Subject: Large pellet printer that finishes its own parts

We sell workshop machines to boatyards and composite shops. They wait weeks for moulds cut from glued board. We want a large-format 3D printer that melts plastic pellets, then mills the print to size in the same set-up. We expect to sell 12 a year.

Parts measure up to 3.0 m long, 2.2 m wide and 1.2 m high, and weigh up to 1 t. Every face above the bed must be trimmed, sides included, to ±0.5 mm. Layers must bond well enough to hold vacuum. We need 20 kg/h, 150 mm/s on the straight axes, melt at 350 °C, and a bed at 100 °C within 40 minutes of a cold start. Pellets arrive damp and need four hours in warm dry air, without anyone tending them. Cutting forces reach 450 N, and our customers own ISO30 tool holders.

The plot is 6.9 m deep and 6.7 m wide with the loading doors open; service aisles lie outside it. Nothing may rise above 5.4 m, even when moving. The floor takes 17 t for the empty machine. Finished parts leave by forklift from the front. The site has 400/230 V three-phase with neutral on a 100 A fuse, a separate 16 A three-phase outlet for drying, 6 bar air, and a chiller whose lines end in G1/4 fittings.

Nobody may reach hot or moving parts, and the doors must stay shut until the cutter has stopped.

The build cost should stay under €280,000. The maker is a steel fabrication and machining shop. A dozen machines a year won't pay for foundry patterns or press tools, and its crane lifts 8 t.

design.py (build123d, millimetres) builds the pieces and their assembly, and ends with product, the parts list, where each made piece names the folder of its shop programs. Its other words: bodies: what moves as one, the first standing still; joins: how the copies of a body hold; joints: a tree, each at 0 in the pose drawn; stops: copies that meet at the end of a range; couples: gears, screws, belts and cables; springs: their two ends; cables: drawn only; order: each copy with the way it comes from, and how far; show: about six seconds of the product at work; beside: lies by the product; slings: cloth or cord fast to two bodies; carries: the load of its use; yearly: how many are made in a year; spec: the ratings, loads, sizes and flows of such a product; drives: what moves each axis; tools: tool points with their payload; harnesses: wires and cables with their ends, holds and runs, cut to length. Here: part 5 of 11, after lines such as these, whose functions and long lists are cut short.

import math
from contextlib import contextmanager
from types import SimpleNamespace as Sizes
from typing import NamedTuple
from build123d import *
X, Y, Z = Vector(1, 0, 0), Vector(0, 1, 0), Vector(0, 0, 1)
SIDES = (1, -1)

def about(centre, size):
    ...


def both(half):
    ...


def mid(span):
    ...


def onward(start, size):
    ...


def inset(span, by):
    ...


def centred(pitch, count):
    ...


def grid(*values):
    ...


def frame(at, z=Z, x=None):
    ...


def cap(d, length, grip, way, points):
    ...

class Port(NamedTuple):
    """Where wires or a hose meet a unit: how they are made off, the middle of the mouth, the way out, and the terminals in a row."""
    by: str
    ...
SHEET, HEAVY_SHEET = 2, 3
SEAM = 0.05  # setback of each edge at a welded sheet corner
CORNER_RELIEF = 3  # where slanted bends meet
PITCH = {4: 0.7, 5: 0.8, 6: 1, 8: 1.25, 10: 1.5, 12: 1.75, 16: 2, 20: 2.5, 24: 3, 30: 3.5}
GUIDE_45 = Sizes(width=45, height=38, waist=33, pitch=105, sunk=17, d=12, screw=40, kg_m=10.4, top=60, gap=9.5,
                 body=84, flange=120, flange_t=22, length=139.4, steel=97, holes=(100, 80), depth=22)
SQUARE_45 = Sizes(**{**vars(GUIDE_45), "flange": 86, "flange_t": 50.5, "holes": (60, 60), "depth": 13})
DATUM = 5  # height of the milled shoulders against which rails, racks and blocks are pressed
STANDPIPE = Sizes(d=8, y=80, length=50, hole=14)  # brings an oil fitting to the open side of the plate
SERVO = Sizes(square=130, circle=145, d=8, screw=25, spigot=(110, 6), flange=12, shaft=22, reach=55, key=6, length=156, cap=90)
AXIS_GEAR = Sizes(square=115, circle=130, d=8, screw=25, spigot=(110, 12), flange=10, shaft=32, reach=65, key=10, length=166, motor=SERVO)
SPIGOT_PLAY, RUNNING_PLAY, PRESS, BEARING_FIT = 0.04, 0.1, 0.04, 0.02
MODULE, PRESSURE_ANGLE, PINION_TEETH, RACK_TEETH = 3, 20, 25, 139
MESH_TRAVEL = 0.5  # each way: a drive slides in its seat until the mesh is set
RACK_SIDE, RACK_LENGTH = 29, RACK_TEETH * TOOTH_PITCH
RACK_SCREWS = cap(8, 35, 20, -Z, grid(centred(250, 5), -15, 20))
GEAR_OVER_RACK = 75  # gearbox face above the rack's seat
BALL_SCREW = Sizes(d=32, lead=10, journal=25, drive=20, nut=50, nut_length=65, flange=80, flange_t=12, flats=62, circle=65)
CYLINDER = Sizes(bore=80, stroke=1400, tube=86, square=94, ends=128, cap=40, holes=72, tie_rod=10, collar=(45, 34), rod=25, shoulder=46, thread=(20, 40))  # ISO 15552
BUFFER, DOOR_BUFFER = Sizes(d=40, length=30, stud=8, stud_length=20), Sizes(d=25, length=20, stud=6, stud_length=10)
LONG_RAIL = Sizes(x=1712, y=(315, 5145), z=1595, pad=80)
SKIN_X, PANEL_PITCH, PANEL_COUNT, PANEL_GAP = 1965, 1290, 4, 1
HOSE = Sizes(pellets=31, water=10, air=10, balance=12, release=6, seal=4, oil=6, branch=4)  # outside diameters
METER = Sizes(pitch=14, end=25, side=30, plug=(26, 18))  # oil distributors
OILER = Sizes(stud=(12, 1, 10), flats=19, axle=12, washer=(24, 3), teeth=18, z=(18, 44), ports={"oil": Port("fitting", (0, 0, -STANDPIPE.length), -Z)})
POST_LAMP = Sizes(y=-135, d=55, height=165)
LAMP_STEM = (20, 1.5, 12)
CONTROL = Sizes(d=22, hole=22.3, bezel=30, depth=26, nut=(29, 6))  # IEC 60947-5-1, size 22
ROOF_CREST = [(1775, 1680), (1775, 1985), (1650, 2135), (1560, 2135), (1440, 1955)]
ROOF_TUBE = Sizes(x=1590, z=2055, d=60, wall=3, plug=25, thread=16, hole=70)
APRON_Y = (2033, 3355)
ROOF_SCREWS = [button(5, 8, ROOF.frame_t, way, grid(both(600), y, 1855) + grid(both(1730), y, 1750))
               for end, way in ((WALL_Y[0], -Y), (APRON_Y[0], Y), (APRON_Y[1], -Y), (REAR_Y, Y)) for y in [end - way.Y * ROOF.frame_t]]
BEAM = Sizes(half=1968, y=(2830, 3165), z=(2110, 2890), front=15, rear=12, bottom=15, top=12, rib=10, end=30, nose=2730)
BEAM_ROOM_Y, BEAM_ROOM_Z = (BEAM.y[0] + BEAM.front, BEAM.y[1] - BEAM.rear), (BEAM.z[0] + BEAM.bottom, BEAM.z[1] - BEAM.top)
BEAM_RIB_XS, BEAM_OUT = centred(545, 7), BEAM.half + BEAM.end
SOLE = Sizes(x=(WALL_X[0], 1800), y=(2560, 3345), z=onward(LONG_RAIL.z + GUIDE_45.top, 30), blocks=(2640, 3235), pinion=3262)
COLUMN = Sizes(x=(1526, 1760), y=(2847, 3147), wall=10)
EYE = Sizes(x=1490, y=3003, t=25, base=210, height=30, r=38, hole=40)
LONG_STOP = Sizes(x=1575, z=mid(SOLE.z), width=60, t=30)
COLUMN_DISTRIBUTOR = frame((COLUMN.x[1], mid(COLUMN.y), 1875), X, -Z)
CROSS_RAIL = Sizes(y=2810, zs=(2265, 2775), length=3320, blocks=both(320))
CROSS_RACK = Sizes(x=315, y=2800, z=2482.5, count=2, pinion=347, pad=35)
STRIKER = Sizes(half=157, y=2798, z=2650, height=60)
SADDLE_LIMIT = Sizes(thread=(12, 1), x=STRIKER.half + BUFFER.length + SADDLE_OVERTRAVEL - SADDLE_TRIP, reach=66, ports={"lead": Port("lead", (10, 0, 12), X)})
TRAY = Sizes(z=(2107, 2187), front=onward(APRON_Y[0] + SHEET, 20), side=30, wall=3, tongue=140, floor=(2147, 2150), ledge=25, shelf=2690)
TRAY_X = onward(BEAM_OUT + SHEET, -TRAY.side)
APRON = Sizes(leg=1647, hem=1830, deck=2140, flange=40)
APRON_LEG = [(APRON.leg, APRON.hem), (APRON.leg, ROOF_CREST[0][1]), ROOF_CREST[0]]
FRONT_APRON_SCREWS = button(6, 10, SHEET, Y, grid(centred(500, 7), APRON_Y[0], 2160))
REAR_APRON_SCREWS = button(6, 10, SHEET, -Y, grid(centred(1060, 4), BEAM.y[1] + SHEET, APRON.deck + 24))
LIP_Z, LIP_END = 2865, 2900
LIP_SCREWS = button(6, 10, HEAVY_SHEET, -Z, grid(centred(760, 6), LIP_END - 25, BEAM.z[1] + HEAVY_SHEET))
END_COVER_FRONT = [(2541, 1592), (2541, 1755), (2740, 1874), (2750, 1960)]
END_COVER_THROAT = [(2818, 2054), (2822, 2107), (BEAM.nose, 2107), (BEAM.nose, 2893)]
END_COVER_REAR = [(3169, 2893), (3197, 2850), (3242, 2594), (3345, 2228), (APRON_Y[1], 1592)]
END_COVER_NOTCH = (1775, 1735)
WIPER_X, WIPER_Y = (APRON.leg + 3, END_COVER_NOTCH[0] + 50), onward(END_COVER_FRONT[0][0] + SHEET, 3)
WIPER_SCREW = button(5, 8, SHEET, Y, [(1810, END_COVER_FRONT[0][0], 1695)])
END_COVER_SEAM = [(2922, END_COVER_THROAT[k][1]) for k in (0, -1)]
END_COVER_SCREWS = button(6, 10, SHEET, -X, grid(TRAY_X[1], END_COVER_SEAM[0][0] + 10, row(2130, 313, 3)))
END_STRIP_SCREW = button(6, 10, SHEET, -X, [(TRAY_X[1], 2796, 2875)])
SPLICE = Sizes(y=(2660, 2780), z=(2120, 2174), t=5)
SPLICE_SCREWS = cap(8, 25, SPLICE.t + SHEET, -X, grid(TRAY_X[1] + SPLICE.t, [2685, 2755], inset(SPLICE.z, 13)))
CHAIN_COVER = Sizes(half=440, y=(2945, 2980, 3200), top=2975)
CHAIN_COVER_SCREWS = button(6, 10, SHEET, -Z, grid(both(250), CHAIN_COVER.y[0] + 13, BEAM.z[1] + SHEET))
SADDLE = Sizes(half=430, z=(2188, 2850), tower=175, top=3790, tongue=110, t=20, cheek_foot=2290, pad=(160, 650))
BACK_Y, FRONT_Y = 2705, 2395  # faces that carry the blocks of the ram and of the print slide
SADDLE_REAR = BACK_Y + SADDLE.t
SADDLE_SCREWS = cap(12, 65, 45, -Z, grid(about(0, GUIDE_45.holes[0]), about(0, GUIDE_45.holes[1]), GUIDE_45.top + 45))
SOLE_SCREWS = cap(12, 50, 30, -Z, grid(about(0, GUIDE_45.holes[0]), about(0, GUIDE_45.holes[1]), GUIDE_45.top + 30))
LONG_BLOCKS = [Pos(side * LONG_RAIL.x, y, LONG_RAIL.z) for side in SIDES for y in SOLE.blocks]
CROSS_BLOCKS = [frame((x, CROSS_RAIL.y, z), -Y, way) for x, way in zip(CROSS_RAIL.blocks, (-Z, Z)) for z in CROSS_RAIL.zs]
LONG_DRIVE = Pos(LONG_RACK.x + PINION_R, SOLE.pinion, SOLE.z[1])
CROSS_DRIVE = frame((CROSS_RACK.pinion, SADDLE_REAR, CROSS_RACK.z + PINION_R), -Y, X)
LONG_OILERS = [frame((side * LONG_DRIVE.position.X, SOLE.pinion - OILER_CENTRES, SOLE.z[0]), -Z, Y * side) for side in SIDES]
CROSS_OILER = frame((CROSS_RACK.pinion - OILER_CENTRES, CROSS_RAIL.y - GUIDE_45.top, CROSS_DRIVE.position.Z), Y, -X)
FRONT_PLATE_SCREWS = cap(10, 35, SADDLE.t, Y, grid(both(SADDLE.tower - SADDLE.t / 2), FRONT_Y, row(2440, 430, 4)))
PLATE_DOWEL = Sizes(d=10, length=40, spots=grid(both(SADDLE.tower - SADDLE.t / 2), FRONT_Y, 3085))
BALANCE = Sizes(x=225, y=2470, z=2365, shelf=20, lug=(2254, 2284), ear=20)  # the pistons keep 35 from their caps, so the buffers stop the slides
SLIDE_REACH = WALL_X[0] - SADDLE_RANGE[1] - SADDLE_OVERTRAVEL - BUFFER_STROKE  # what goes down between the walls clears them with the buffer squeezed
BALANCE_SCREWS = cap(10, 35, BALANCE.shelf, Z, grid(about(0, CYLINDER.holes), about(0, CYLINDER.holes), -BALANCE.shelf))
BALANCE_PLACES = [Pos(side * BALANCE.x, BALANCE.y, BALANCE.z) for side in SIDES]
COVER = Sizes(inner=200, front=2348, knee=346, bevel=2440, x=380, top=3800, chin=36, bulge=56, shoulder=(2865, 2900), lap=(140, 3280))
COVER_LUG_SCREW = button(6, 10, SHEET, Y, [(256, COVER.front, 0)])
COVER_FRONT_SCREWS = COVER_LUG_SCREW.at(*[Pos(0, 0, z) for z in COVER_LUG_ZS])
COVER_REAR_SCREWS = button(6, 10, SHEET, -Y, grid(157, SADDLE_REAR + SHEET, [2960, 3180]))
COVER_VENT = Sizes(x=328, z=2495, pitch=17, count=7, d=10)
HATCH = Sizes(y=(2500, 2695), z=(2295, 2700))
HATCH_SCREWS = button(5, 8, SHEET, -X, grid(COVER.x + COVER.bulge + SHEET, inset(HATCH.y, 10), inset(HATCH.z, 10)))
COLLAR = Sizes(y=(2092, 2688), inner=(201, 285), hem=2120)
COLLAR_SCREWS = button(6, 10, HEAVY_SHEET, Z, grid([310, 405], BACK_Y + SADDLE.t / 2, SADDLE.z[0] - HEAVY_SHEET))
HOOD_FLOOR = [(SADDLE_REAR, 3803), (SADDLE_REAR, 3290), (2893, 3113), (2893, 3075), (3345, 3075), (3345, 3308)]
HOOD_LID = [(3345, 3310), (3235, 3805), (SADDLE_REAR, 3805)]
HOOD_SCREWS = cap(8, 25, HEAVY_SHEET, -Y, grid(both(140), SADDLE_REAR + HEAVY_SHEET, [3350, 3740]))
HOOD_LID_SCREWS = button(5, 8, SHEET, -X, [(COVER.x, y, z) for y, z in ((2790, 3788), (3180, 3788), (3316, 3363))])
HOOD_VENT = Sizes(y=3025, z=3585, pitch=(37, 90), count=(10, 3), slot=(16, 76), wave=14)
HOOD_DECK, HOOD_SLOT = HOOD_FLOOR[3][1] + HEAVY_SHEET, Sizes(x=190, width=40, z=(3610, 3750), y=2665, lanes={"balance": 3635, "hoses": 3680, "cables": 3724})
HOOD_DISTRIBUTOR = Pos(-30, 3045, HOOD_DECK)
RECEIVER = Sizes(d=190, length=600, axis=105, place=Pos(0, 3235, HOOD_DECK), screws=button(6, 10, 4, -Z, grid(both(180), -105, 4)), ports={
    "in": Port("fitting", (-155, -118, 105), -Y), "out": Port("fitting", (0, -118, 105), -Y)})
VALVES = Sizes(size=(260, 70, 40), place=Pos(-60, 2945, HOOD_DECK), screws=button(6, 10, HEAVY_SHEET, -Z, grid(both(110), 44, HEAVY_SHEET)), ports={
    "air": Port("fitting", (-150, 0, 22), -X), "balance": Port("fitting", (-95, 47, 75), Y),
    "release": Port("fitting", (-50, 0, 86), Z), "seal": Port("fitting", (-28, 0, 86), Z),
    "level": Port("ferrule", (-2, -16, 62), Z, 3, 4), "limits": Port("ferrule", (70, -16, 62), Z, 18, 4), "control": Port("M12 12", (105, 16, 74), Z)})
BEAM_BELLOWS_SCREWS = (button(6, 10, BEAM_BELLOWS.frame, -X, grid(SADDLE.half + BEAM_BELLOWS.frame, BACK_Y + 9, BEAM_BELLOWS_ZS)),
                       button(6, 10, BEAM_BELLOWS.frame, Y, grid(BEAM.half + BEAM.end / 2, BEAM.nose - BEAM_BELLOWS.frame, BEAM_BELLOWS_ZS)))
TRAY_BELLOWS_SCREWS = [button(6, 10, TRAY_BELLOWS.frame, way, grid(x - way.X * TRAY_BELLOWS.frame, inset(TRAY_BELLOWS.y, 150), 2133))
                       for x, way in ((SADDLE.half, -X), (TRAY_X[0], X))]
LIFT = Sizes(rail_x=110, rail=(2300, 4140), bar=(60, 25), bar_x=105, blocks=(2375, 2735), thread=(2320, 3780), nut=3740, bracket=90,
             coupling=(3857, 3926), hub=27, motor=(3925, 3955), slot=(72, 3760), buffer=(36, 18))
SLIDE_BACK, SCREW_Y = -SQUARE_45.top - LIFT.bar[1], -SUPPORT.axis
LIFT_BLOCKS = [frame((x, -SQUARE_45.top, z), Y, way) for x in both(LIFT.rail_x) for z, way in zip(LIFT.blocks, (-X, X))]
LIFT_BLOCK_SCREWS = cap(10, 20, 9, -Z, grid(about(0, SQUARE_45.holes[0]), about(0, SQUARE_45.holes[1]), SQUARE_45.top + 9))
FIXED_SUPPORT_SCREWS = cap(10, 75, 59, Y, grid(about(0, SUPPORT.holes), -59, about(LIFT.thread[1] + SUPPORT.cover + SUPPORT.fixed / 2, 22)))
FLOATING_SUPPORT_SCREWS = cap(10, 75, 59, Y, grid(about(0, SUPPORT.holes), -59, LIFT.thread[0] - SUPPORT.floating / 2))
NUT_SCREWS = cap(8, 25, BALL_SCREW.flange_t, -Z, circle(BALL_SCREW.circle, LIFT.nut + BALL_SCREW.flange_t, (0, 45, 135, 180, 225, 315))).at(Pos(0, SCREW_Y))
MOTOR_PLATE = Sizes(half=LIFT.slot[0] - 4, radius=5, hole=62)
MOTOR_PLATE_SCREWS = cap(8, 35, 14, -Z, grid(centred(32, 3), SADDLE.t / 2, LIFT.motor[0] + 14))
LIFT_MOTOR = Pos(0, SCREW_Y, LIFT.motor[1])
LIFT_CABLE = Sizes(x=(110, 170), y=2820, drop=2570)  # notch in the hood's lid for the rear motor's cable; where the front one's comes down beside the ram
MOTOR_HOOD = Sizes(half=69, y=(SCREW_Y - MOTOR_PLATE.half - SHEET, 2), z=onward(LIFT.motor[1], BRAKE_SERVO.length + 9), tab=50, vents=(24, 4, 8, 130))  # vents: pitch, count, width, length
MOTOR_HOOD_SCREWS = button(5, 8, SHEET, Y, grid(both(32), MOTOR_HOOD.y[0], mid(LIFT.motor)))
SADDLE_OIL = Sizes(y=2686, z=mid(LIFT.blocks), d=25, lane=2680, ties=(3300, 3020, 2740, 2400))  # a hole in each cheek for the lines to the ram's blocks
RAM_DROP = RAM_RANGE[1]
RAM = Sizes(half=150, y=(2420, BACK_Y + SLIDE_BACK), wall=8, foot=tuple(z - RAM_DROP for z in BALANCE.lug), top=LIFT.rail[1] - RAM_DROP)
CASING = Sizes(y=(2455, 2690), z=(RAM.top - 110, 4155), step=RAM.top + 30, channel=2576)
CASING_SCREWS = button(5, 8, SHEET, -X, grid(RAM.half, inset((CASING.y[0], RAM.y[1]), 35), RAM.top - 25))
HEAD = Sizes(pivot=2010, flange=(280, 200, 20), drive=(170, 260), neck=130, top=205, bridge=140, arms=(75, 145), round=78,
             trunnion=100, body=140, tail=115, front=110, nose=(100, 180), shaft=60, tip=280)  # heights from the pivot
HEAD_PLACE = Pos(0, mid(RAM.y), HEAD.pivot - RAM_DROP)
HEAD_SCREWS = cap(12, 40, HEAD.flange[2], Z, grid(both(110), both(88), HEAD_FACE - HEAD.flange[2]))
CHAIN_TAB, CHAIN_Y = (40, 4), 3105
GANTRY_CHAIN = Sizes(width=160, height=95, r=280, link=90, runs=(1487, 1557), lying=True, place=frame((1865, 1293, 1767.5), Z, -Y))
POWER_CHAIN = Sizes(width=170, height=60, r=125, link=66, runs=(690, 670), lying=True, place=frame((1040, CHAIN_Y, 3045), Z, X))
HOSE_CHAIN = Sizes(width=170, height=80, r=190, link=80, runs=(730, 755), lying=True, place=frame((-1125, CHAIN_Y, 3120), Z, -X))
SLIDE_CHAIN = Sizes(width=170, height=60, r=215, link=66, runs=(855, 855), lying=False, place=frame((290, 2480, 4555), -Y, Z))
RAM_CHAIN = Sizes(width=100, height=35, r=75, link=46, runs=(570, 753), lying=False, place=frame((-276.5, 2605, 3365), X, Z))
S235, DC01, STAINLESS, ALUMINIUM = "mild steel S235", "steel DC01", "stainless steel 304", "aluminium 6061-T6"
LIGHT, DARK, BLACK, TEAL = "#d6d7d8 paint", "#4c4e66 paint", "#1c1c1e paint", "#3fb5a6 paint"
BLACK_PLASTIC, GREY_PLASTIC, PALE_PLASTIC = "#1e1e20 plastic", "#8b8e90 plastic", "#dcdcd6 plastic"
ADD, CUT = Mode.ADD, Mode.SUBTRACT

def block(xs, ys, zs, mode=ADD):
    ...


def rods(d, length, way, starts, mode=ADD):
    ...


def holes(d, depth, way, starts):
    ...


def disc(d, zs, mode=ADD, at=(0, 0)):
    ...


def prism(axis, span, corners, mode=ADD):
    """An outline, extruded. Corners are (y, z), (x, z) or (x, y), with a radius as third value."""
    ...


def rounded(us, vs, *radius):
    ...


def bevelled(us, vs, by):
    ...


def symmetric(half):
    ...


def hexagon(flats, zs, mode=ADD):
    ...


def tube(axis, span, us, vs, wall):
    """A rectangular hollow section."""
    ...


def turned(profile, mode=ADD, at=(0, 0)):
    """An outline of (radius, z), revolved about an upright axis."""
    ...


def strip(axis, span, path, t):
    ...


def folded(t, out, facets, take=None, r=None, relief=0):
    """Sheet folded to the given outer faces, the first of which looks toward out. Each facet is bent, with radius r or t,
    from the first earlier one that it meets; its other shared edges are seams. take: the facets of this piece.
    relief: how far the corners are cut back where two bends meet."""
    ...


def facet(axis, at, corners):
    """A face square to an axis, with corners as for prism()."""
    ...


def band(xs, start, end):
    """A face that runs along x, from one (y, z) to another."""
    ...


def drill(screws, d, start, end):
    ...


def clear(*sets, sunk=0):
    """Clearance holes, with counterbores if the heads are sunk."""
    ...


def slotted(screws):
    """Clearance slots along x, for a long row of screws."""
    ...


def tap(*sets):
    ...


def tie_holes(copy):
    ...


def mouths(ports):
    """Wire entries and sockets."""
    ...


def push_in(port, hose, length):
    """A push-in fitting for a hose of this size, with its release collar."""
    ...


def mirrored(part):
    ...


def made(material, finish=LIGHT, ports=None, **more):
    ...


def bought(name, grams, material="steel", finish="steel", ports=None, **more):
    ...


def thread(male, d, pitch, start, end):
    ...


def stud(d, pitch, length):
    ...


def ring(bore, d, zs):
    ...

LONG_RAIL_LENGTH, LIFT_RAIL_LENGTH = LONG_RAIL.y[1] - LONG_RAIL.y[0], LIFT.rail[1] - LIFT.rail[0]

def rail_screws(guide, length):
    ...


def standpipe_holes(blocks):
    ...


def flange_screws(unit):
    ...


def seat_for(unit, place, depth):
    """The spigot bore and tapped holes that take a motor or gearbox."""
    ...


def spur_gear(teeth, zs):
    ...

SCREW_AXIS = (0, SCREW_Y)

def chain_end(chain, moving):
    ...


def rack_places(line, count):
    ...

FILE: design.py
def control_body():
    disc(CONTROL.d, (-CONTROL.depth, 0))
    turned([(0, 0), (CONTROL.bezel / 2, 0), (CONTROL.bezel / 2, 6, 2), (0, 6)])


def push_button():
    with BuildPart() as part:
        control_body()
        turned([(0, 6), (11, 6), (11, 11, 2), (0, 11)])
    return part.part


def control_of(name, grams, colour):
    return bought(f"{name}, hole 22, 24 V", grams, "PA6", f"{colour} plastic", {"contacts": Port("screw", (0, 0, -CONTROL.depth), -Z, 4, 4)},
                  threads=stud(CONTROL.d, 1, CONTROL.depth))


@control_of("mushroom emergency stop with two break contacts", 45, "#c8201c")
def make_emergency_stop():
    with BuildPart() as part:
        control_body()
        turned([(0, 6), (11, 6), (11, 18), (20, 18), (20, 30, 6), (0, 32)])
    return part.part


@control_of("red push button", 28, "#c8303c")
def make_stop_button():
    return push_button()


@control_of("green push button", 28, "#2fae5a")
def make_start_button():
    return push_button()


@control_of("amber push button", 28, "#e08a3c")
def make_reset_button():
    return push_button()


@control_of("rotary selector switch", 34, "#b4b6ba")
def make_selector_switch():
    with BuildPart() as part:
        control_body()
        turned([(0, 6), (13, 6), (11, 16, 2), (0, 16)])
        prism(Z, (6, 26), rounded(both(4), both(14), 3))
    return part.part


@bought("ring nut M22 x 1", 2, "PA6", BLACK_PLASTIC, threads=[thread(False, CONTROL.d, 1, (0, 0, 0), (0, 0, CONTROL.nut[1]))])
def make_ring_nut():
    return ring(CONTROL.d, CONTROL.nut[0], (0, CONTROL.nut[1]))


LAMP_LEAD = {"lead": Port("lead", (0, 0, -LAMP_STEM[2]), -Z)}


@bought("three-colour signal lamp 24 V 4 W, stem M20", 260, "PC", "#e9ebec plastic", LAMP_LEAD, threads=stud(*LAMP_STEM))
def make_signal_lamp():
    r = POST_LAMP.d / 2
    with BuildPart() as lamp:
        turned([(0, 0), (r + 3, 0), (r + 3, 22), (r, 24), (r, POST_LAMP.height, 6), (0, POST_LAMP.height)])
        disc(LAMP_STEM[0], (-LAMP_STEM[2], 0))
    return lamp.part


# ======================================================================================== Gantry

BEAM_SPAN = both(BEAM.half)
CROSS_RAIL_PLACES = [frame((0, CROSS_RAIL.y, z), -Y, Z) for z in CROSS_RAIL.zs]
CROSS_RAIL_SCREWS = rail_screws(GUIDE_45, CROSS_RAIL.length).at(*CROSS_RAIL_PLACES)
CROSS_RACK_LINE = frame((CROSS_RACK.x, CROSS_RACK.y, CROSS_RACK.z), -Y, X)
CROSS_RACK_SCREWS = RACK_SCREWS.at(*rack_places(CROSS_RACK_LINE, CROSS_RACK.count))


def roof_tube_holes(ys):
    holes(ROOF_TUBE.hole, ys[1] - ys[0], Y, grid(both(ROOF_TUBE.x), ys[0], ROOF_TUBE.z))


@made(S235)
def make_beam_front_plate():
    with BuildPart() as plate:
        block(BEAM_SPAN, (BEAM.y[0], BEAM_ROOM_Y[0]), BEAM.z)
    return plate.part


@made(S235)
def make_beam_rear_plate():
    with BuildPart() as plate:
        block(BEAM_SPAN, (BEAM_ROOM_Y[1], BEAM.y[1]), BEAM.z)
        drill(REAR_APRON_SCREWS, REAR_APRON_SCREWS.d, 0, SHEET + BEAM.rear)
    return plate.part


@made(S235)
def make_beam_top_plate():
    with BuildPart() as plate:
        block(BEAM_SPAN, BEAM_ROOM_Y, (BEAM_ROOM_Z[1], BEAM.z[1]))
        for x in both(165):  # the chains' lines come up under their cover
            prism(Z, (BEAM_ROOM_Z[1], BEAM.z[1]), rounded(about(x, 200), about(CHAIN_Y - 15, 100), 20), CUT)
        for screws in (LIP_SCREWS, CHAIN_COVER_SCREWS, chain_end(POWER_CHAIN, False), chain_end(HOSE_CHAIN, False)):
            drill(screws, screws.d, 0, screws.grip + BEAM.top)
    return plate.part


@made(S235)
def make_beam_bottom_plate():
    with BuildPart() as plate:
        block(BEAM_SPAN, BEAM_ROOM_Y, (BEAM.z[0], BEAM_ROOM_Z[0]))
        holes(140, BEAM.bottom, Z, grid(both(GANTRY_CHAIN.place.position.X), mid(BEAM.y) + 40, BEAM.z[0]))  # ways for the lines
    return plate.part


@made(S235)
def make_beam_rib():
    with BuildPart() as rib:
        prism(X, about(0, BEAM.rib), bevelled(BEAM_ROOM_Y, BEAM_ROOM_Z, 20))
        prism(X, about(0, BEAM.rib), rounded(inset(BEAM_ROOM_Y, 75), inset(BEAM_ROOM_Z, 110), 60), CUT)
    return rib.part


@made(S235)
def make_right_beam_end():
    with BuildPart() as plate:
        block((BEAM.half, BEAM_OUT), (BEAM.nose, BEAM.y[1]), BEAM.z)
        fit = TRAY.wall + 0.2  # the tongue that the tray slides over
        prism(Y, onward(BEAM.nose, -TRAY.tongue), bevelled(inset(TRAY_X, fit), inset(TRAY.z, fit), TRAY.wall))
        tap(END_COVER_SCREWS, END_STRIP_SCREW, SPLICE_SCREWS, BEAM_BELLOWS_SCREWS[1])
    return plate.part


@made(S235)
def make_left_beam_end():
    return mirrored(make_right_beam_end())


@made(S235)
def make_cross_rail_pad():
    with BuildPart() as pad:
        block(about(0, CROSS_RAIL.length), (CROSS_RAIL.y - DATUM, BEAM.y[0]), about(CROSS_RAIL.zs[0], LONG_RAIL.pad))
        block(BEAM_SPAN, onward(CROSS_RAIL.y, -DATUM), onward(CROSS_RAIL.zs[0] - GUIDE_45.width / 2, LONG_RAIL.pad), CUT)
        tap(CROSS_RAIL_SCREWS)
    return pad.part


@made(S235)
def make_cross_rack_pad():
    with BuildPart() as pad:
        block(about(CROSS_RACK.x, round(CROSS_RACK.count * RACK_LENGTH)), (CROSS_RACK.y - DATUM, BEAM.y[0]), about(CROSS_RACK_SCREWS.seats[0][0].Z, CROSS_RACK.pad))
        block(BEAM_SPAN, onward(CROSS_RACK.y, -DATUM), onward(CROSS_RACK.z + MODULE - RACK_SIDE, CROSS_RACK.pad), CUT)
        tap(CROSS_RACK_SCREWS)
    return pad.part


@made(S235)
def make_saddle_stop():
    """The buffer's seat is the origin"""
    with BuildPart() as stop:
        block((0, LONG_STOP.t), (-BUFFER.d / 2 - 4, BEAM.y[0] - STRIKER.y), about(0, STRIKER.height))
        holes(BUFFER.stud, LONG_STOP.t, X, [(0, 0, 0)])
    return stop.part


@made(S235)
def make_lifting_eye():
    with BuildPart() as eye:
        with BuildSketch(Plane.XZ):
            reach = math.hypot(EYE.base / 2, EYE.height)
            touch = math.acos(EYE.r / reach) - math.atan2(EYE.height, EYE.base / 2)
            shoulder = (EYE.r * math.cos(touch), EYE.height + EYE.r * math.sin(touch))
            with BuildLine():
                Polyline(*symmetric([shoulder, (EYE.base / 2, 0)]))
                ThreePointArc(shoulder, (0, EYE.height + EYE.r), (-shoulder[0], shoulder[1]))
            make_face()
            with Locations((0, EYE.height)):
                Circle(EYE.hole / 2, mode=CUT)
        extrude(amount=EYE.t / 2, both=True)
    return eye.part


@made(S235)
def make_gantry_column():
    with BuildPart() as column:
        tube(Z, (SOLE.z[1], BEAM.z[0]), COLUMN.x, COLUMN.y, COLUMN.wall)
        roof_tube_holes(COLUMN.y)
        tap(distributor_screws(GANTRY_POINTS).at(COLUMN_DISTRIBUTOR))
    return column.part


def drive_seat(along, across):
    """An oblong bore: its flanks take the push along the rack, and let the gearbox slide across it."""
    d = AXIS_GEAR.spigot[0]
    return rounded(about(across, d + 2 * MESH_TRAVEL), about(along, d), d / 2 - MESH_TRAVEL)


def sole_plate(datum=0):
    prism(Z, (SOLE.z[0] - datum, SOLE.z[1]), rounded(SOLE.x, SOLE.y, 10))


def gantry_sole(datum):
    with BuildPart() as sole:
        sole_plate(datum)
        block((SOLE.x[0], LONG_RAIL.x + GUIDE_45.flange / 2), SOLE.y, onward(SOLE.z[0], -DATUM), CUT)
        clear(SOLE_SCREWS.at(*LONG_BLOCKS))
        prism(Z, SOLE.z, drive_seat(SOLE.pinion, LONG_DRIVE.position.X), CUT)
        drill(flange_screws(AXIS_GEAR).at(LONG_DRIVE), AXIS_GEAR.d, 0, AXIS_GEAR.flange + SOLE.z[1] - SOLE.z[0])
        standpipe_holes(LONG_BLOCKS)
        disc(OILER.stud[0], SOLE.z, CUT, tuple(LONG_OILERS[0].position)[:2])
    return sole.part


@made(S235)
def make_right_gantry_sole():
    """Its shoulder lies against the blocks of the master rail."""
    return gantry_sole(DATUM)


@made(S235)
def make_left_gantry_sole():
    return mirrored(gantry_sole(0))


@made(S235)
def make_gantry_chain_pad():
    screws = chain_end(GANTRY_CHAIN, True)
    seat = screws.seats[0][0]
    with BuildPart() as pad:
        block(about(GANTRY_CHAIN.place.position.X, GANTRY_CHAIN.width), about(seat.Y, 50), (seat.Z + screws.grip, BEAM.z[0]))
        drill(screws, screws.d, 0, BEAM.z[0] - seat.Z)
    return pad.part


@made(S235)
def make_beam_lip():
    """Keeps the top of the upright bellows, which lift out once it is unscrewed."""
    top = BEAM.z[1] + HEAVY_SHEET
    with BuildPart() as lip:
        strip(X, BEAM_SPAN, [(BEAM.nose, LIP_Z), (BEAM.nose, top), (LIP_END, top)], -HEAVY_SHEET)
        slotted(LIP_SCREWS)
    return lip.part


@made(S235, BLACK)
def make_beam_shelf():
    with BuildPart() as shelf:
        block(BEAM_SPAN, (TRAY.shelf, BEAM.y[0]), TRAY.floor)
    return shelf.part


@made(S235)
def make_side_screen():
    """Closes the warm room between the front apron and the column."""
    with BuildPart() as screen:
        block(onward(APRON.leg, -HEAVY_SHEET), (TRAY.front[0], COLUMN.y[0]), (SOLE.z[1], TRAY.z[0] - 2))
    return screen.part


@bought("self-adhesive strip brush, 45 high", 130, "PA6", BLACK_PLASTIC)
def make_strip_brush():
    with BuildPart() as brush:
        block(onward(APRON.leg, 5), (TRAY.front[0] + 5, END_COVER_FRONT[0][0] - 5), (SOLE.z[1] - 30, SOLE.z[1] + 15))
    return brush.part


@made(S235)
def make_tray_front_tube():
    with BuildPart() as part:
        tube(X, both(TRAY_X[1]), TRAY.front, TRAY.z, TRAY.wall)
        tap(FRONT_APRON_SCREWS)
    return part.part


@made(S235)
def make_tray_side_tube():
    """Turned over, it serves the left side."""
    with BuildPart() as part:
        tube(Y, (TRAY.front[1], BEAM.nose), TRAY_X, TRAY.z, TRAY.wall)
        clear(SPLICE_SCREWS)
        tap(TRAY_BELLOWS_SCREWS[1], TRAY_BELLOWS_SCREWS[1].left.at(Location((0, 0, sum(TRAY.z)), (0, 180, 0))))
    return part.part


@made(S235, BLACK)
def make_tray_ledge():
    """Two make a channel in which the tray's bellows bear on 23, as they do on the shelf. Three more stand on edge on the beam as guides"""
    with BuildPart() as ledge:
        block(BEAM_SPAN, (0, TRAY.ledge), (0, HEAVY_SHEET))
    return ledge.part


@made(S235, BLACK)
def make_splice_plate():
    with BuildPart() as plate:
        prism(X, onward(TRAY_X[1], SPLICE.t), rounded(SPLICE.y, SPLICE.z, 5))
        clear(SPLICE_SCREWS)
    return plate.part


@made(DC01)
def make_front_apron():
    with BuildPart() as apron:
        prism(Y, onward(APRON_Y[0], SHEET), symmetric([*APRON_LEG, *ROOF_CREST[1:4], (ROOF_CREST[3][0], TRAY.z[1])]))
        roof_tube_holes(onward(APRON_Y[0], SHEET))
        slotted(FRONT_APRON_SCREWS)
        tap(ROOF_SCREWS[1])
    return apron.part


@made(DC01)
def make_rear_apron():
    xs = both(ROOF_CREST[0][0])
    with BuildPart() as apron:
        folded(SHEET, Y, [facet(Y, APRON_Y[1], symmetric([*APRON_LEG, (xs[1], APRON.deck)])),
                          facet(Z, APRON.deck, rounded(xs, (BEAM.y[1] + SHEET, APRON_Y[1]))),
                          facet(Y, BEAM.y[1] + SHEET, rounded(xs, onward(APRON.deck, APRON.flange)))], r=3)
        roof_tube_holes(onward(APRON_Y[1], -SHEET))
        slotted(REAR_APRON_SCREWS)
        tap(ROOF_SCREWS[2])
    return apron.part


@made(DC01)
def make_end_cover():
    with BuildPart() as cover:
        prism(X, onward(BEAM_OUT, SHEET), END_COVER_FRONT + END_COVER_THROAT[:1] + END_COVER_SEAM + END_COVER_REAR)
        clear(END_COVER_SCREWS)
    return cover.part


@made(DC01)
def make_end_cover_strip():
    """Stays under the splice plate when the end cover comes off for the drive."""
    (y, foot), (seam, top) = END_COVER_THROAT[0], END_COVER_SEAM[1]
    with BuildPart() as cover:
        prism(X, onward(BEAM_OUT, SHEET), [(y, foot + PANEL_GAP), *END_COVER_THROAT[1:], (seam - PANEL_GAP, top), (seam - PANEL_GAP, foot + PANEL_GAP)])
        clear(END_STRIP_SCREW, SPLICE_SCREWS)
    return cover.part


END_COVER_BACK_X = (ROOF_CREST[0][0] + 2, BEAM_OUT)


@made(DC01)
def make_end_cover_back():
    with BuildPart() as back:
        strip(X, END_COVER_BACK_X, END_COVER_REAR, -SHEET)
    return back.part


@made(DC01)
def make_right_end_cover_toe():
    (y, foot), inner = END_COVER_FRONT[0], APRON.leg + 3
    with BuildPart() as toe:
        strip(X, (inner, BEAM_OUT), END_COVER_FRONT, -SHEET)
        block((inner, END_COVER_NOTCH[0]), onward(y, SHEET), (foot, END_COVER_NOTCH[1]), CUT)
        clear(WIPER_SCREW)
    return toe.part


@made(DC01)
def make_left_end_cover_toe():
    return mirrored(make_right_end_cover_toe())


@bought("rubber wiper flap, 3 thick, vulcanised to a steel tab with a tapped hole M5", 170, "rubber", "black rubber",
        threads=[thread(False, WIPER_SCREW.d, PITCH[WIPER_SCREW.d], *[(seat.X, y, seat.Z) for y in WIPER_Y]) for seat, _ in WIPER_SCREW.seats])
def make_wiper_flap():
    with BuildPart() as flap:
        block(WIPER_X, WIPER_Y, (LONG_RAIL.z + GUIDE_45.height + 2, END_COVER_NOTCH[1] + 15))
        tap(WIPER_SCREW)
    return flap.part


@made(DC01)
def make_chain_cover():
    (edge, wall, rear), foot = CHAIN_COVER.y, BEAM.z[1] + SHEET
    with BuildPart() as cover:
        strip(X, both(CHAIN_COVER.half), [(edge, foot), (wall, foot), (wall, CHAIN_COVER.top), (rear, CHAIN_COVER.top), (rear, foot)], -SHEET)
        clear(CHAIN_COVER_SCREWS)
    return cover.part


# ======================================================================================== Saddle

TOWER_OUTLINE = [(SADDLE.tower, SADDLE.top), (SADDLE.tongue, SADDLE.top + 65), (SADDLE.tongue, LIFT.motor[0])]


def lift_holes(face):
    """Holes for the blocks and screw supports of a vertical axis."""
    place = Pos(0, face, 0)
    clear(LIFT_BLOCK_SCREWS.at(*LIFT_BLOCKS).at(place), sunk=SADDLE.t - LIFT_BLOCK_SCREWS.grip)
    tap(*[screws.at(place) for screws in (FIXED_SUPPORT_SCREWS, FLOATING_SUPPORT_SCREWS, MOTOR_PLATE_SCREWS)])


@made(S235)
def make_saddle_back_plate():
    drive, ys = CROSS_DRIVE.position, (BACK_Y, SADDLE_REAR)
    with BuildPart() as plate:
        prism(Y, ys, symmetric([(SADDLE.half, SADDLE.z[0]), (SADDLE.half, SADDLE.z[1]), (SADDLE.tower, SADDLE.z[1], 20), *TOWER_OUTLINE]))
        prism(Y, ys, rounded((CROSS_OILER.position.X - STANDPIPE.hole / 2, drive.X + AXIS_GEAR.square / 2 + 5), about(drive.Z, AXIS_GEAR.square + 10), 10), CUT)
        prism(Y, ys, rounded(both(70), about(3545, 260), 40), CUT)  # a window for the sling
        standpipe_holes(CROSS_BLOCKS)
        holes(SADDLE_LIMIT.thread[0], SADDLE.t, Y, grid(both(SADDLE_LIMIT.x), BACK_Y, STRIKER.z))
        lift_holes(BACK_Y)
        clear(SADDLE_SCREWS.at(*CROSS_BLOCKS))
        tap(HOOD_SCREWS, COVER_REAR_SCREWS.both, COLLAR_SCREWS.both, BEAM_BELLOWS_SCREWS[0].both)
    return plate.part


@made(S235)
def make_saddle_front_plate():
    ys = onward(FRONT_Y, SADDLE.t)
    with BuildPart() as plate:
        prism(Y, ys, symmetric([(SADDLE.tower, SADDLE.cheek_foot), *TOWER_OUTLINE]))
        prism(Y, ys, rounded(both(70), about(3300, 700), 40), CUT)
        lift_holes(FRONT_Y)
        tie_holes("Saddle front plate-1")
        clear(FRONT_PLATE_SCREWS)
        holes(PLATE_DOWEL.d, SADDLE.t, Y, PLATE_DOWEL.spots)
    return plate.part


def saddle_cheek(stock=0):
    xs, ys = onward(SADDLE.tower, -SADDLE.t), (FRONT_Y + SADDLE.t, BACK_Y)
    block(xs, (ys[0] - stock, ys[1]), (SADDLE.cheek_foot, SADDLE.top))
    for z in (3100, 3540):
        prism(X, xs, rounded(inset(ys, 75), about(z, 320), 40), CUT)


@made(S235)
def make_saddle_cheek():
    with BuildPart() as cheek:
        saddle_cheek()
        tie_holes("Saddle cheek-1")
        holes(SADDLE_OIL.d, SADDLE.t, -X, [(SADDLE.tower, SADDLE_OIL.y, SADDLE_OIL.z)])
        tap(FRONT_PLATE_SCREWS)
        holes(PLATE_DOWEL.d, PLATE_DOWEL.length + 4, Y, PLATE_DOWEL.spots)
    return cheek.part


def saddle_pad_plate(x):
    block(about(x, SADDLE.pad[0] + 40), (SADDLE_REAR, CROSS_RAIL.y - GUIDE_45.top + DATUM), about(mid(CROSS_RAIL.zs), SADDLE.pad[1]))


def saddle_pad(x):
    """Its shoulder hangs on the upper block."""
    saddle_pad_plate(x)
    block(both(SADDLE.half), onward(CROSS_RAIL.y - GUIDE_45.top, DATUM), (SADDLE.z[0], CROSS_RAIL.zs[1] + GUIDE_45.flange / 2), CUT)
    clear(SADDLE_SCREWS.at(*CROSS_BLOCKS))
    standpipe_holes(CROSS_BLOCKS)


@made(S235)
def make_saddle_pad():
    with BuildPart() as pad:
        saddle_pad(CROSS_RAIL.blocks[0])
    return pad.part


@made(S235)
def make_saddle_drive_pad():
    with BuildPart() as pad:
        saddle_pad(CROSS_RAIL.blocks[1])
        seat_for(AXIS_GEAR, CROSS_DRIVE, GEAR_OVER_RACK)
        prism(Y, (SADDLE_REAR, CROSS_RAIL.y), [(x, z, r) for z, x, r in drive_seat(CROSS_RACK.pinion, CROSS_DRIVE.position.Z)], CUT)
        holes(OILER.stud[0], STANDPIPE.length, -Y, [CROSS_OILER.position])
    return pad.part


@made(S235)
def make_saddle_striker():
    with BuildPart() as striker:
        block(both(STRIKER.half), (SADDLE_REAR, STRIKER.y + BUFFER.d / 2), about(STRIKER.z, BUFFER.d))
    return striker.part

@made(S235)
def make_lift_motor_plate():
    with BuildPart() as plate:
        prism(Z, LIFT.motor, rounded(both(MOTOR_PLATE.half), (SCREW_Y - MOTOR_PLATE.half, SADDLE.t), MOTOR_PLATE.radius))
        disc(MOTOR_PLATE.hole, LIFT.motor, CUT, SCREW_AXIS)
        seat_for(SERVO, LIFT_MOTOR, SERVO.spigot[1] + 1)
        clear(MOTOR_PLATE_SCREWS, sunk=LIFT.motor[1] - LIFT.motor[0] - MOTOR_PLATE_SCREWS.grip)
        tap(MOTOR_HOOD_SCREWS)
    return plate.part


@made(DC01)
def make_lift_motor_hood():
    """Stands on the motor plate; air passes its slotted sides and its open back."""
    half, ys, (foot, top), (pitch, count, wide, long) = MOTOR_HOOD.half, MOTOR_HOOD.y, MOTOR_HOOD.z, MOTOR_HOOD.vents
    with BuildPart() as hood:
        folded(SHEET, -Y, [facet(Y, ys[0], symmetric([(MOTOR_HOOD.tab, LIFT.motor[0]), (MOTOR_HOOD.tab, foot), (half, foot), (half, top)])),
                           *[facet(X, x, rounded(ys, MOTOR_HOOD.z)) for x in both(half)], facet(Z, top, rounded(both(half), ys))])
        with BuildSketch(Plane((0, mid(ys), mid(MOTOR_HOOD.z)), x_dir=Y, z_dir=X)):
            with GridLocations(pitch, 0, count, 1):
                SlotOverall(long, wide, 90)
        extrude(amount=half, both=True, mode=CUT)
        clear(MOTOR_HOOD_SCREWS)
    return hood.part


@made(S235)
def make_cylinder_shelf():
    with BuildPart() as shelf:
        zs = onward(BALANCE.z, -BALANCE.shelf)
        block((SADDLE.tower, 2 * BALANCE.x - SADDLE.tower), about(BALANCE.y, 100), zs)
        disc(CYLINDER.collar[0], zs, CUT, (BALANCE.x, BALANCE.y))
        clear(BALANCE_SCREWS.at(BALANCE_PLACES[0]))
    return shelf.part


def chain_bracket(chain, moving, xs, ys, zs):
    with BuildPart() as bracket:
        block(xs, ys, zs)
        tap(chain_end(chain, moving))
    return bracket.part


def chain_face(chain, moving):
    """The middle of the face that a chain's end is screwed to."""
    (first, way), (second, _) = chain_end(chain, moving).seats
    return (first + second) / 2 + way * CHAIN_TAB[1]


@made(S235)
def make_saddle_chain_bracket():
    at = chain_face(RAM_CHAIN, False)
    return chain_bracket(RAM_CHAIN, False, onward(at.X, -6), (at.Y - RAM_CHAIN.width / 2, BACK_Y), about(at.Z, 65))


@made(S235)
def make_cover_lug():
    knee, face = COVER.inner + 15, COVER.front + SHEET
    with BuildPart() as lug:
        strip(Z, both(20), [(SADDLE.tower, FRONT_Y + SADDLE.t), (SADDLE.tower, FRONT_Y), (knee, FRONT_Y), (knee, face), (COVER.inner + 72, face)], HEAVY_SHEET)
        tap(COVER_LUG_SCREW)
    return lug.part


def cover_facets(bulge):
    """The right cover of the saddle; below its shoulder it may swell over the cross drive. The last facet turns its foot in."""
    foot, (low, high), rear = SADDLE.z[0], COVER.shoulder, SADDLE_REAR + SHEET

    def plan(z, out=0):
        return [(COVER.knee + out, COVER.front, z), (COVER.x + out, COVER.bevel, z), (COVER.x + out, BACK_Y - 1, z)]

    def walls(first, second):
        return [[*(chin if first[k] == corner else [first[k]]), first[k + 1], second[k + 1], second[k]] for k in range(2)]

    corner, spread = plan(foot, bulge)[0], COVER.chin * (COVER.x - COVER.knee) / (COVER.bevel - COVER.front)
    chin = [(corner[0], COVER.front, foot + COVER.chin), (corner[0] + spread, COVER.front + COVER.chin, foot)]
    start = high if bulge else foot
    swell = [(corner[0], low), (COVER.knee, high)] if bulge else []
    notch = [(BACK_Y - 1, start), (BACK_Y - 1, high + 5), (rear, high + 5)]
    facets = [facet(Y, COVER.front, [(COVER.inner, foot + COVER.chin), (corner[0], foot + COVER.chin), *swell, (COVER.knee, COVER.top), (COVER.inner, COVER.top)]),
              walls(plan(start), plan(COVER.top))[0],
              facet(X, COVER.x, [(COVER.bevel, start), *notch, (rear, COVER.top), (COVER.bevel, COVER.top)]),
              facet(Y, rear, rounded((COVER.lap[0], COVER.x), (high + 5, COVER.lap[1])))]
    if bulge:
        facets += walls(plan(foot, bulge), plan(low, bulge)) + walls(plan(low, bulge), plan(high))
    return [*facets, [*chin, *[(COVER.inner, y, z) for _, y, z in reversed(chin)]]]


@made(DC01)
def make_right_saddle_cover():
    with BuildPart() as cover:
        folded(SHEET, -Y, cover_facets(COVER.bulge), take=(*range(6), 8), relief=CORNER_RELIEF)
        vents = centred(COVER_VENT.pitch, COVER_VENT.count)
        holes(COVER_VENT.d, SHEET, Y, grid([COVER_VENT.x + x for x in vents], COVER.front, [COVER_VENT.z + z for z in vents]))
        prism(X, onward(COVER.x + COVER.bulge, -SHEET), rounded(inset(HATCH.y, 22), inset(HATCH.z, 22), 10), CUT)
        clear(COVER_FRONT_SCREWS, COVER_REAR_SCREWS)
        tap(HATCH_SCREWS)
    return cover.part


@made(DC01)
def make_saddle_cover_shoulder():
    with BuildPart() as shoulder:
        folded(SHEET, -Y, cover_facets(COVER.bulge), take=(6, 7))
    return shoulder.part


@made(DC01)
def make_left_saddle_cover():
    with BuildPart() as cover:
        folded(SHEET, -Y, cover_facets(0), relief=CORNER_RELIEF)
        clear(COVER_FRONT_SCREWS, COVER_REAR_SCREWS)
    return mirrored(cover.part)


def hatch(sizes, screws):
    with BuildPart() as plate:
        prism(X, onward(screws.seats[0][0].X, -SHEET), rounded(sizes.y, sizes.z, 5))
        clear(screws)
    return plate.part


@made(DC01)
def make_drive_hatch():
    return hatch(HATCH, HATCH_SCREWS)


@made(DC01, BLACK)
def make_right_collar_plate():
    (front, rear), (nose, pocket) = COLLAR.y, COLLAR.inner
    with BuildPart() as collar:
        folded(HEAVY_SHEET, Z, [facet(Z, SADDLE.z[0], [(nose, front), (SADDLE.half, front), (SADDLE.half, SADDLE_REAR), (pocket, SADDLE_REAR),
                                                       (pocket, COVER.front + COVER.chin), (nose, COVER.front + COVER.chin)]),
                                facet(X, SADDLE.half, rounded((front, rear), (COLLAR.hem, SADDLE.z[0])))])
        clear(COLLAR_SCREWS)
        tap(TRAY_BELLOWS_SCREWS[0])
    return collar.part


@made(DC01, BLACK)
def make_left_collar_plate():
    return mirrored(make_right_collar_plate())


HOOD_SPAN = both(COVER.x - SHEET)


@made(DC01)
def make_hood_shell():
    with BuildPart() as shell:
        strip(X, HOOD_SPAN, HOOD_FLOOR, HEAVY_SHEET)
        for x in both(SLIDE_CHAIN.place.position.X - 30):  # the lines pass to the upright chains and down the cheeks
            prism(Y, onward(SADDLE_REAR, HEAVY_SHEET), rounded(about(x, 190), about(3480, 220), 20), CUT)
        for x in both(HOOD_SLOT.x):
            prism(Y, onward(SADDLE_REAR, HEAVY_SHEET), rounded(about(x, HOOD_SLOT.width), HOOD_SLOT.z, 15), CUT)
        clear(HOOD_SCREWS)
        tap(chain_end(SLIDE_CHAIN, False).both, RECEIVER.screws.at(RECEIVER.place), VALVES.screws.at(VALVES.place), distributor_screws(SADDLE_POINTS).at(HOOD_DISTRIBUTOR))
    return shell.part


def hood_side(xs, chain):
    (wide, high), wave, end = HOOD_VENT.slot, HOOD_VENT.wave, chain_face(chain, True)
    zigzag = [(wave * (k % 2 - 0.5), z) for k, z in enumerate(centred(high / 3, 4))]
    with BuildPart() as side:
        prism(X, xs, HOOD_FLOOR[1:-1] + HOOD_LID)
        with BuildSketch(Plane((xs[0], HOOD_VENT.y, HOOD_VENT.z), x_dir=Y, z_dir=X)):
            with GridLocations(*HOOD_VENT.pitch, *HOOD_VENT.count):
                Polygon(*[(y + wide / 2, z) for y, z in zigzag], *[(y - wide / 2, z) for y, z in reversed(zigzag)], align=None)
        extrude(amount=SHEET, mode=CUT)
        prism(X, xs, rounded(about(end.Y, chain.width + 6), (end.Z - chain.height - 3, end.Z), 1), CUT)
        clear(HOOD_LID_SCREWS.both)
    return side.part


@made(DC01)
def make_right_hood_side():
    return hood_side(onward(COVER.x, -SHEET), POWER_CHAIN)


@made(DC01)
def make_left_hood_side():
    return hood_side(onward(-COVER.x, SHEET), HOSE_CHAIN)


@made(S235)
def make_hood_chain_bracket():
    at = chain_face(POWER_CHAIN, True)
    return chain_bracket(POWER_CHAIN, True, (at.X - 20, HOOD_SPAN[1]), about(at.Y, POWER_CHAIN.width), onward(at.Z, 8))


@made(DC01)
def make_hood_lid():
    with BuildPart() as lid:
        facets = [band(HOOD_SPAN, a, b) for a, b in zip(HOOD_LID, HOOD_LID[1:])]
        for a, b in zip(map(Vector, HOOD_LID), map(Vector, HOOD_LID[1:])):
            along = (b - a).normalized() * 28
            tab = [a + along, b - along, b - along + Z.cross(along), a + along + Z.cross(along)]
            facets += [facet(X, x, [(p.X, p.Y) for p in tab]) for x in HOOD_SPAN]
        folded(SHEET, Y, facets)
        prism(Z, about(HOOD_LID[-1][1], 3 * SHEET), rounded(LIFT_CABLE.x, (BACK_Y, LIFT_CABLE.y), 10), CUT)
        tap(HOOD_LID_SCREWS.both)
    return lid.part


# ======================================================================================== Air, oil and limits on gantry and saddle

@bought("inductive sensor M12 x 1, 80 long, range 4, break contact, 24 V, with angled lead and locknut", 60, "brass", "nickel", SADDLE_LIMIT.ports,
        threads=stud(*SADDLE_LIMIT.thread, SADDLE_LIMIT.reach))
def make_saddle_limit_sensor():
    """Looks back at the beam, and reaches a stop 6 before its buffer; the drive halts the saddle in 4.2."""
    port, r = SADDLE_LIMIT.ports["lead"], SADDLE_LIMIT.thread[0] / 2
    with BuildPart() as sensor:
        turned([(0, -SADDLE_LIMIT.reach), (r, -SADDLE_LIMIT.reach, 1), (r, port.at[2] + 4, 1), (0, port.at[2] + 4)])
        hexagon(17, (0, 4))
        rods(5, port.at[0], -X, [port.at])
    return sensor.part


@bought("air receiver, 15 litres, 11 bar, on two feet, with relief valve, gauge and drain", 8500, S235, "#2f5fa8 paint", RECEIVER.ports)
def make_air_receiver():
    r, half, axis, grip = RECEIVER.d / 2, RECEIVER.length / 2, RECEIVER.axis, RECEIVER.screws.grip
    with BuildPart() as receiver:
        for seat, _ in RECEIVER.screws.seats:
            prism(Z, (0, grip), rounded(about(seat.X, 40), (seat.Y - 15, 70), 5))
            block(about(seat.X, grip), both(65), (0, axis))
        for wall, mode in ((0, ADD), (2.5, CUT)):
            with BuildSketch(Plane.XY.offset(axis)) as section:
                Polygon(*rounded(both(half - wall), (0, r - wall)), align=None)
                fillet(section.vertices().group_by(Axis.Y)[-1], 60 - wall)
            revolve(section.sketch, Axis((0, 0, axis), X), mode=mode)
        top = axis + r - 1
        turned([(0, top), (10, top), (10, top + 12), (7, top + 12), (7, top + 45), (0, top + 45)], at=(-100, 0))  # relief valve
        rods(12, 25, Z, [(100, 0, top)])
        rods(50, 24, Y, [(100, -12, top + 45)])  # gauge
        rods(14, 22, X, [(half - 30, 0, axis - r + 7)])  # drain
        for port, xs in zip(RECEIVER.ports.values(), ([0], both(7))):  # the outlet is a twin fitting
            rods(34, 12, Y, [(port.at[0], -r - 6, axis)])
            for mouth in [port._replace(at=Vector(port.at) + X * x) for x in xs]:
                push_in(mouth, HOSE.balance, 24)
                holes(7, 30, Y, [mouth.at])
        clear(RECEIVER.screws)
    return receiver.part


@bought("valve island: relieving precision regulator G3/8 with pressure switch, two 3/2 valves 24 V 1 W, terminals for seven sensors", 2300,
        "aluminium", "aluminium", VALVES.ports)
def make_valve_island():
    """The regulator holds 5 bar in the receiver, which takes 2270 N off each slide; the valves free the tool and purge the spindle's nose."""
    (long, wide, high), ports = VALVES.size, VALVES.ports
    x, _, z = ports["balance"].at
    with BuildPart() as island:
        prism(Z, (0, VALVES.screws.grip), rounded(about(0, long), (-wide / 2, wide / 2 + 18), 4))
        prism(Z, (0, high), rounded(about(0, long), about(0, wide), 4))
        turned([(0, high), (27, high), (27, z + 20), (18, z + 35), (18, z + 70, 4), (0, z + 70)], at=(x, 0))
        for name in ("release", "seal"):
            block(about(ports[name].at[0], 20), about(0, wide), (high, ports[name].at[2] - 14))
        prism(Z, (high, ports["limits"].at[2]), rounded((-14, long / 2), about(0, wide), 4))
        for name, d, length in (("air", HOSE.air, 22), ("balance", HOSE.balance, 24), ("release", HOSE.release, 15), ("seal", HOSE.seal, 15)):
            push_in(ports[name], d, length)
        rods(12, 12, -Z, [ports["control"].at])
        mouths(ports)
        clear(VALVES.screws)
    return island.part


GANTRY_POINTS, SADDLE_POINTS = 6, 13  # blocks and racks


def distributor_length(points):
    return points * METER.pitch + 2 * METER.end


def distributor_screws(points):
    return cap(6, 30, 22, -Z, grid(about(0, distributor_length(points) - METER.end), 0, 22))


def distributor_ports(points):
    return {name: Port("fitting", (side * (distributor_length(points) / 2 + METER.plug[1]), 0, METER.side / 2), X * side) for name, side in zip(("outlets", "feed"), SIDES)}


def distributor(points):
    """A bar with one metering piston for each point, and a plug for several tubes at each end."""
    with BuildPart() as bar:
        prism(X, about(0, distributor_length(points)), rounded(about(0, METER.side), (0, METER.side), 2))
        rods(METER.pitch - 3, 8, Z, grid(centred(METER.pitch, points), 0, METER.side))
        for port in distributor_ports(points).values():
            rods(*METER.plug, -port.out, [port.at])
        clear(distributor_screws(points), sunk=METER.side - distributor_screws(points).grip)
    return bar.part


@bought("oil distributor with 6 metering pistons of 0.1 cm3 and multi-tube plugs", 380, "aluminium", "aluminium", distributor_ports(GANTRY_POINTS))
def make_gantry_oil_distributor():
    return distributor(GANTRY_POINTS)


@bought("oil distributor with 13 metering pistons of 0.1 cm3 and multi-tube plugs", 660, "aluminium", "aluminium", distributor_ports(SADDLE_POINTS))
def make_saddle_oil_distributor():
    return distributor(SADDLE_POINTS)


OILER_NAME = "felt lubricating pinion, module 3, 18 teeth, on a hollow axle M12 x 1 with push-in fitting 4"


@bought(OILER_NAME, 110, ports=OILER.ports, threads=stud(*OILER.stud))
def make_rack_oiler():
    """The oil leaves the axle by a cross hole, into the felt."""
    (shoulder, end), (washer, t) = inset(OILER.z, -2 * RUNNING_PLAY), OILER.washer
    with BuildPart() as oiler:
        disc(OILER.stud[0], (-OILER.stud[2], 0))
        disc(STANDPIPE.d, (-STANDPIPE.length, 0))
        hexagon(OILER.flats, (0, shoulder))
        disc(OILER.axle - RUNNING_PLAY, (shoulder, end))
        disc(washer, onward(end, t))
        push_in(OILER.ports["oil"], HOSE.branch, 15)
        disc(2, (-STANDPIPE.length, mid(OILER.z) + 1), CUT)
        holes(1.5, OILER.axle, Y, [(0, -OILER.axle / 2, mid(OILER.z))])
    return oiler.part


@bought(OILER_NAME, 25, "felt", "#c9b98a plastic")
def make_oiling_pinion():
    """Rolls the oil onto both flanks of the drive pinion's teeth, which carry it along the rack."""
    zs = (-OILER.z[1], -OILER.z[0])
    with BuildPart() as pinion:
        add(spur_gear(OILER.teeth, zs))
        disc(OILER.axle, zs, CUT)
    return pinion.part


# ======================================================================================== Slides

LIFT_RAIL_PLACES = [frame((x, -SQUARE_45.top, mid(LIFT.rail)), Y, X) for x in both(LIFT.rail_x)]
LIFT_RAIL_SCREWS = rail_screws(SQUARE_45, LIFT_RAIL_LENGTH).at(*LIFT_RAIL_PLACES)
ROD_HOLE = CYLINDER.thread[0] + 1
CHAIN_POST = Sizes(face=chain_face(RAM_CHAIN, True), t=6)
CHAIN_POST_SCREWS = cap(8, 25, CHAIN_POST.t, X, grid(CHAIN_POST.face.X, about(CHAIN_POST.face.Y, 48), RAM.foot[1] - 8))  # their heads stand between the head's sockets


@made(S235)
def make_lift_rail_bar():
    with BuildPart() as bar:
        block(about(LIFT.bar_x, LIFT.bar[0]), onward(SLIDE_BACK, LIFT.bar[1] + DATUM), LIFT.rail)
        block(onward(LIFT.rail_x - SQUARE_45.width / 2, LIFT.bar[0]), onward(-SQUARE_45.top, DATUM), LIFT.rail, CUT)
        drill(LIFT_RAIL_SCREWS, LIFT_RAIL_SCREWS.d, 0, LIFT_RAIL_SCREWS.grip + LIFT.bar[1])
    return bar.part


@made(S235)
def make_nut_bracket():
    with BuildPart() as bracket:
        zs = onward(LIFT.nut, -60)
        block(about(0, LIFT.bracket), (SLIDE_BACK, 2 * SCREW_Y - SLIDE_BACK), zs)
        disc(BALL_SCREW.nut, zs, CUT, SCREW_AXIS)
        tap(NUT_SCREWS)
    return bracket.part


def slot_outline(drop=0):
    """At the top of its stroke a slide rises to both sides of its motor."""
    return rounded(both(LIFT.slot[0]), (LIFT.slot[1] - drop, LIFT.rail[1] + 50), 15)


CASING_LAP = (CASING.z[0], RAM.top + 5)
CASING_LEDGE = rounded((RAM.y[0] - 5, CASING.y[0] + 2 * SHEET), CASING_LAP)
CASING_REBATES = [rounded(onward(side * (RAM.half - SHEET), side * 5), CASING_LAP) for side in SIDES]


@made(S235)
def make_ram_tube():
    with BuildPart() as ram:
        tube(Z, (RAM.foot[1], RAM.top), both(RAM.half), RAM.y, RAM.wall)
        prism(Y, RAM.y, slot_outline(RAM_DROP), CUT)
        prism(X, both(RAM.half), CASING_LEDGE, CUT)
        for rebate in CASING_REBATES:
            prism(Y, RAM.y, rebate, CUT)
        tap(CASING_SCREWS.both)
    return ram.part


@made(DC01)
def make_ram_casing():
    """Closes the ram's top and the ends of its rails. Half of the lid is folded from each side, and its seams are welded."""
    (front, rear), (foot, top), half = CASING.y, CASING.z, LIFT.slot[0]
    flank = [(front, foot), (RAM.y[1], foot), (RAM.y[1], CASING.step), (rear, CASING.step), (rear, top), (front, top)]
    seam, inside = 2 * SEAM, front + SHEET + SEAM
    lid = [(seam, inside), (RAM.half, inside), (RAM.half, rear), (half, rear), (half, CASING.channel), (seam, CASING.channel)]
    with BuildPart() as casing:
        folded(SHEET, -Y, [facet(Y, front, rounded(both(RAM.half), CASING.z)), *[facet(X, x, flank) for x in both(RAM.half)],
                           *[facet(Z, top, [(side * x, y) for x, y in lid]) for side in SIDES]])
        clear(CASING_SCREWS.both)
    return casing.part


@made(DC01)
def make_ram_casing_back():
    rear, half = CASING.y[1], LIFT.slot[0]
    with BuildPart() as back:
        strip(Z, (CASING.step, CASING.z[1] - SHEET), symmetric([(RAM.half - SHEET, rear), (half, rear), (half, CASING.channel)]), SHEET)
        prism(Y, CASING.y, bevelled(both(RAM.half - SHEET), inset(CASING.z, SHEET), CORNER_RELIEF), Mode.INTERSECT)  # clears the lid's bends
    return back.part


@made(S235)
def make_ram_foot():
    ear, chain = about(BALANCE.y, 2 * BALANCE.ear), CHAIN_POST.face + X * CHAIN_POST.t
    tab, tip = about(chain.Y, RAM_CHAIN.width), -SLIDE_REACH
    with BuildPart() as foot:
        prism(Z, RAM.foot, [(-RAM.half, RAM.y[0]), (RAM.half, RAM.y[0]), (RAM.half, tab[1]), (chain.X, tab[1]), (chain.X, tab[0]),
                            (-RAM.half, tab[0], 8), (-RAM.half, ear[1], 8), (tip, ear[1], 10), (tip, ear[0], 10), (-RAM.half, ear[0], 8)])
        disc(HEAD.drive[0], RAM.foot, CUT, (0, mid(RAM.y)))
        disc(ROD_HOLE, RAM.foot, CUT, (-BALANCE.x, BALANCE.y))
        tap(HEAD_SCREWS.at(HEAD_PLACE), CHAIN_POST_SCREWS)
    return foot.part
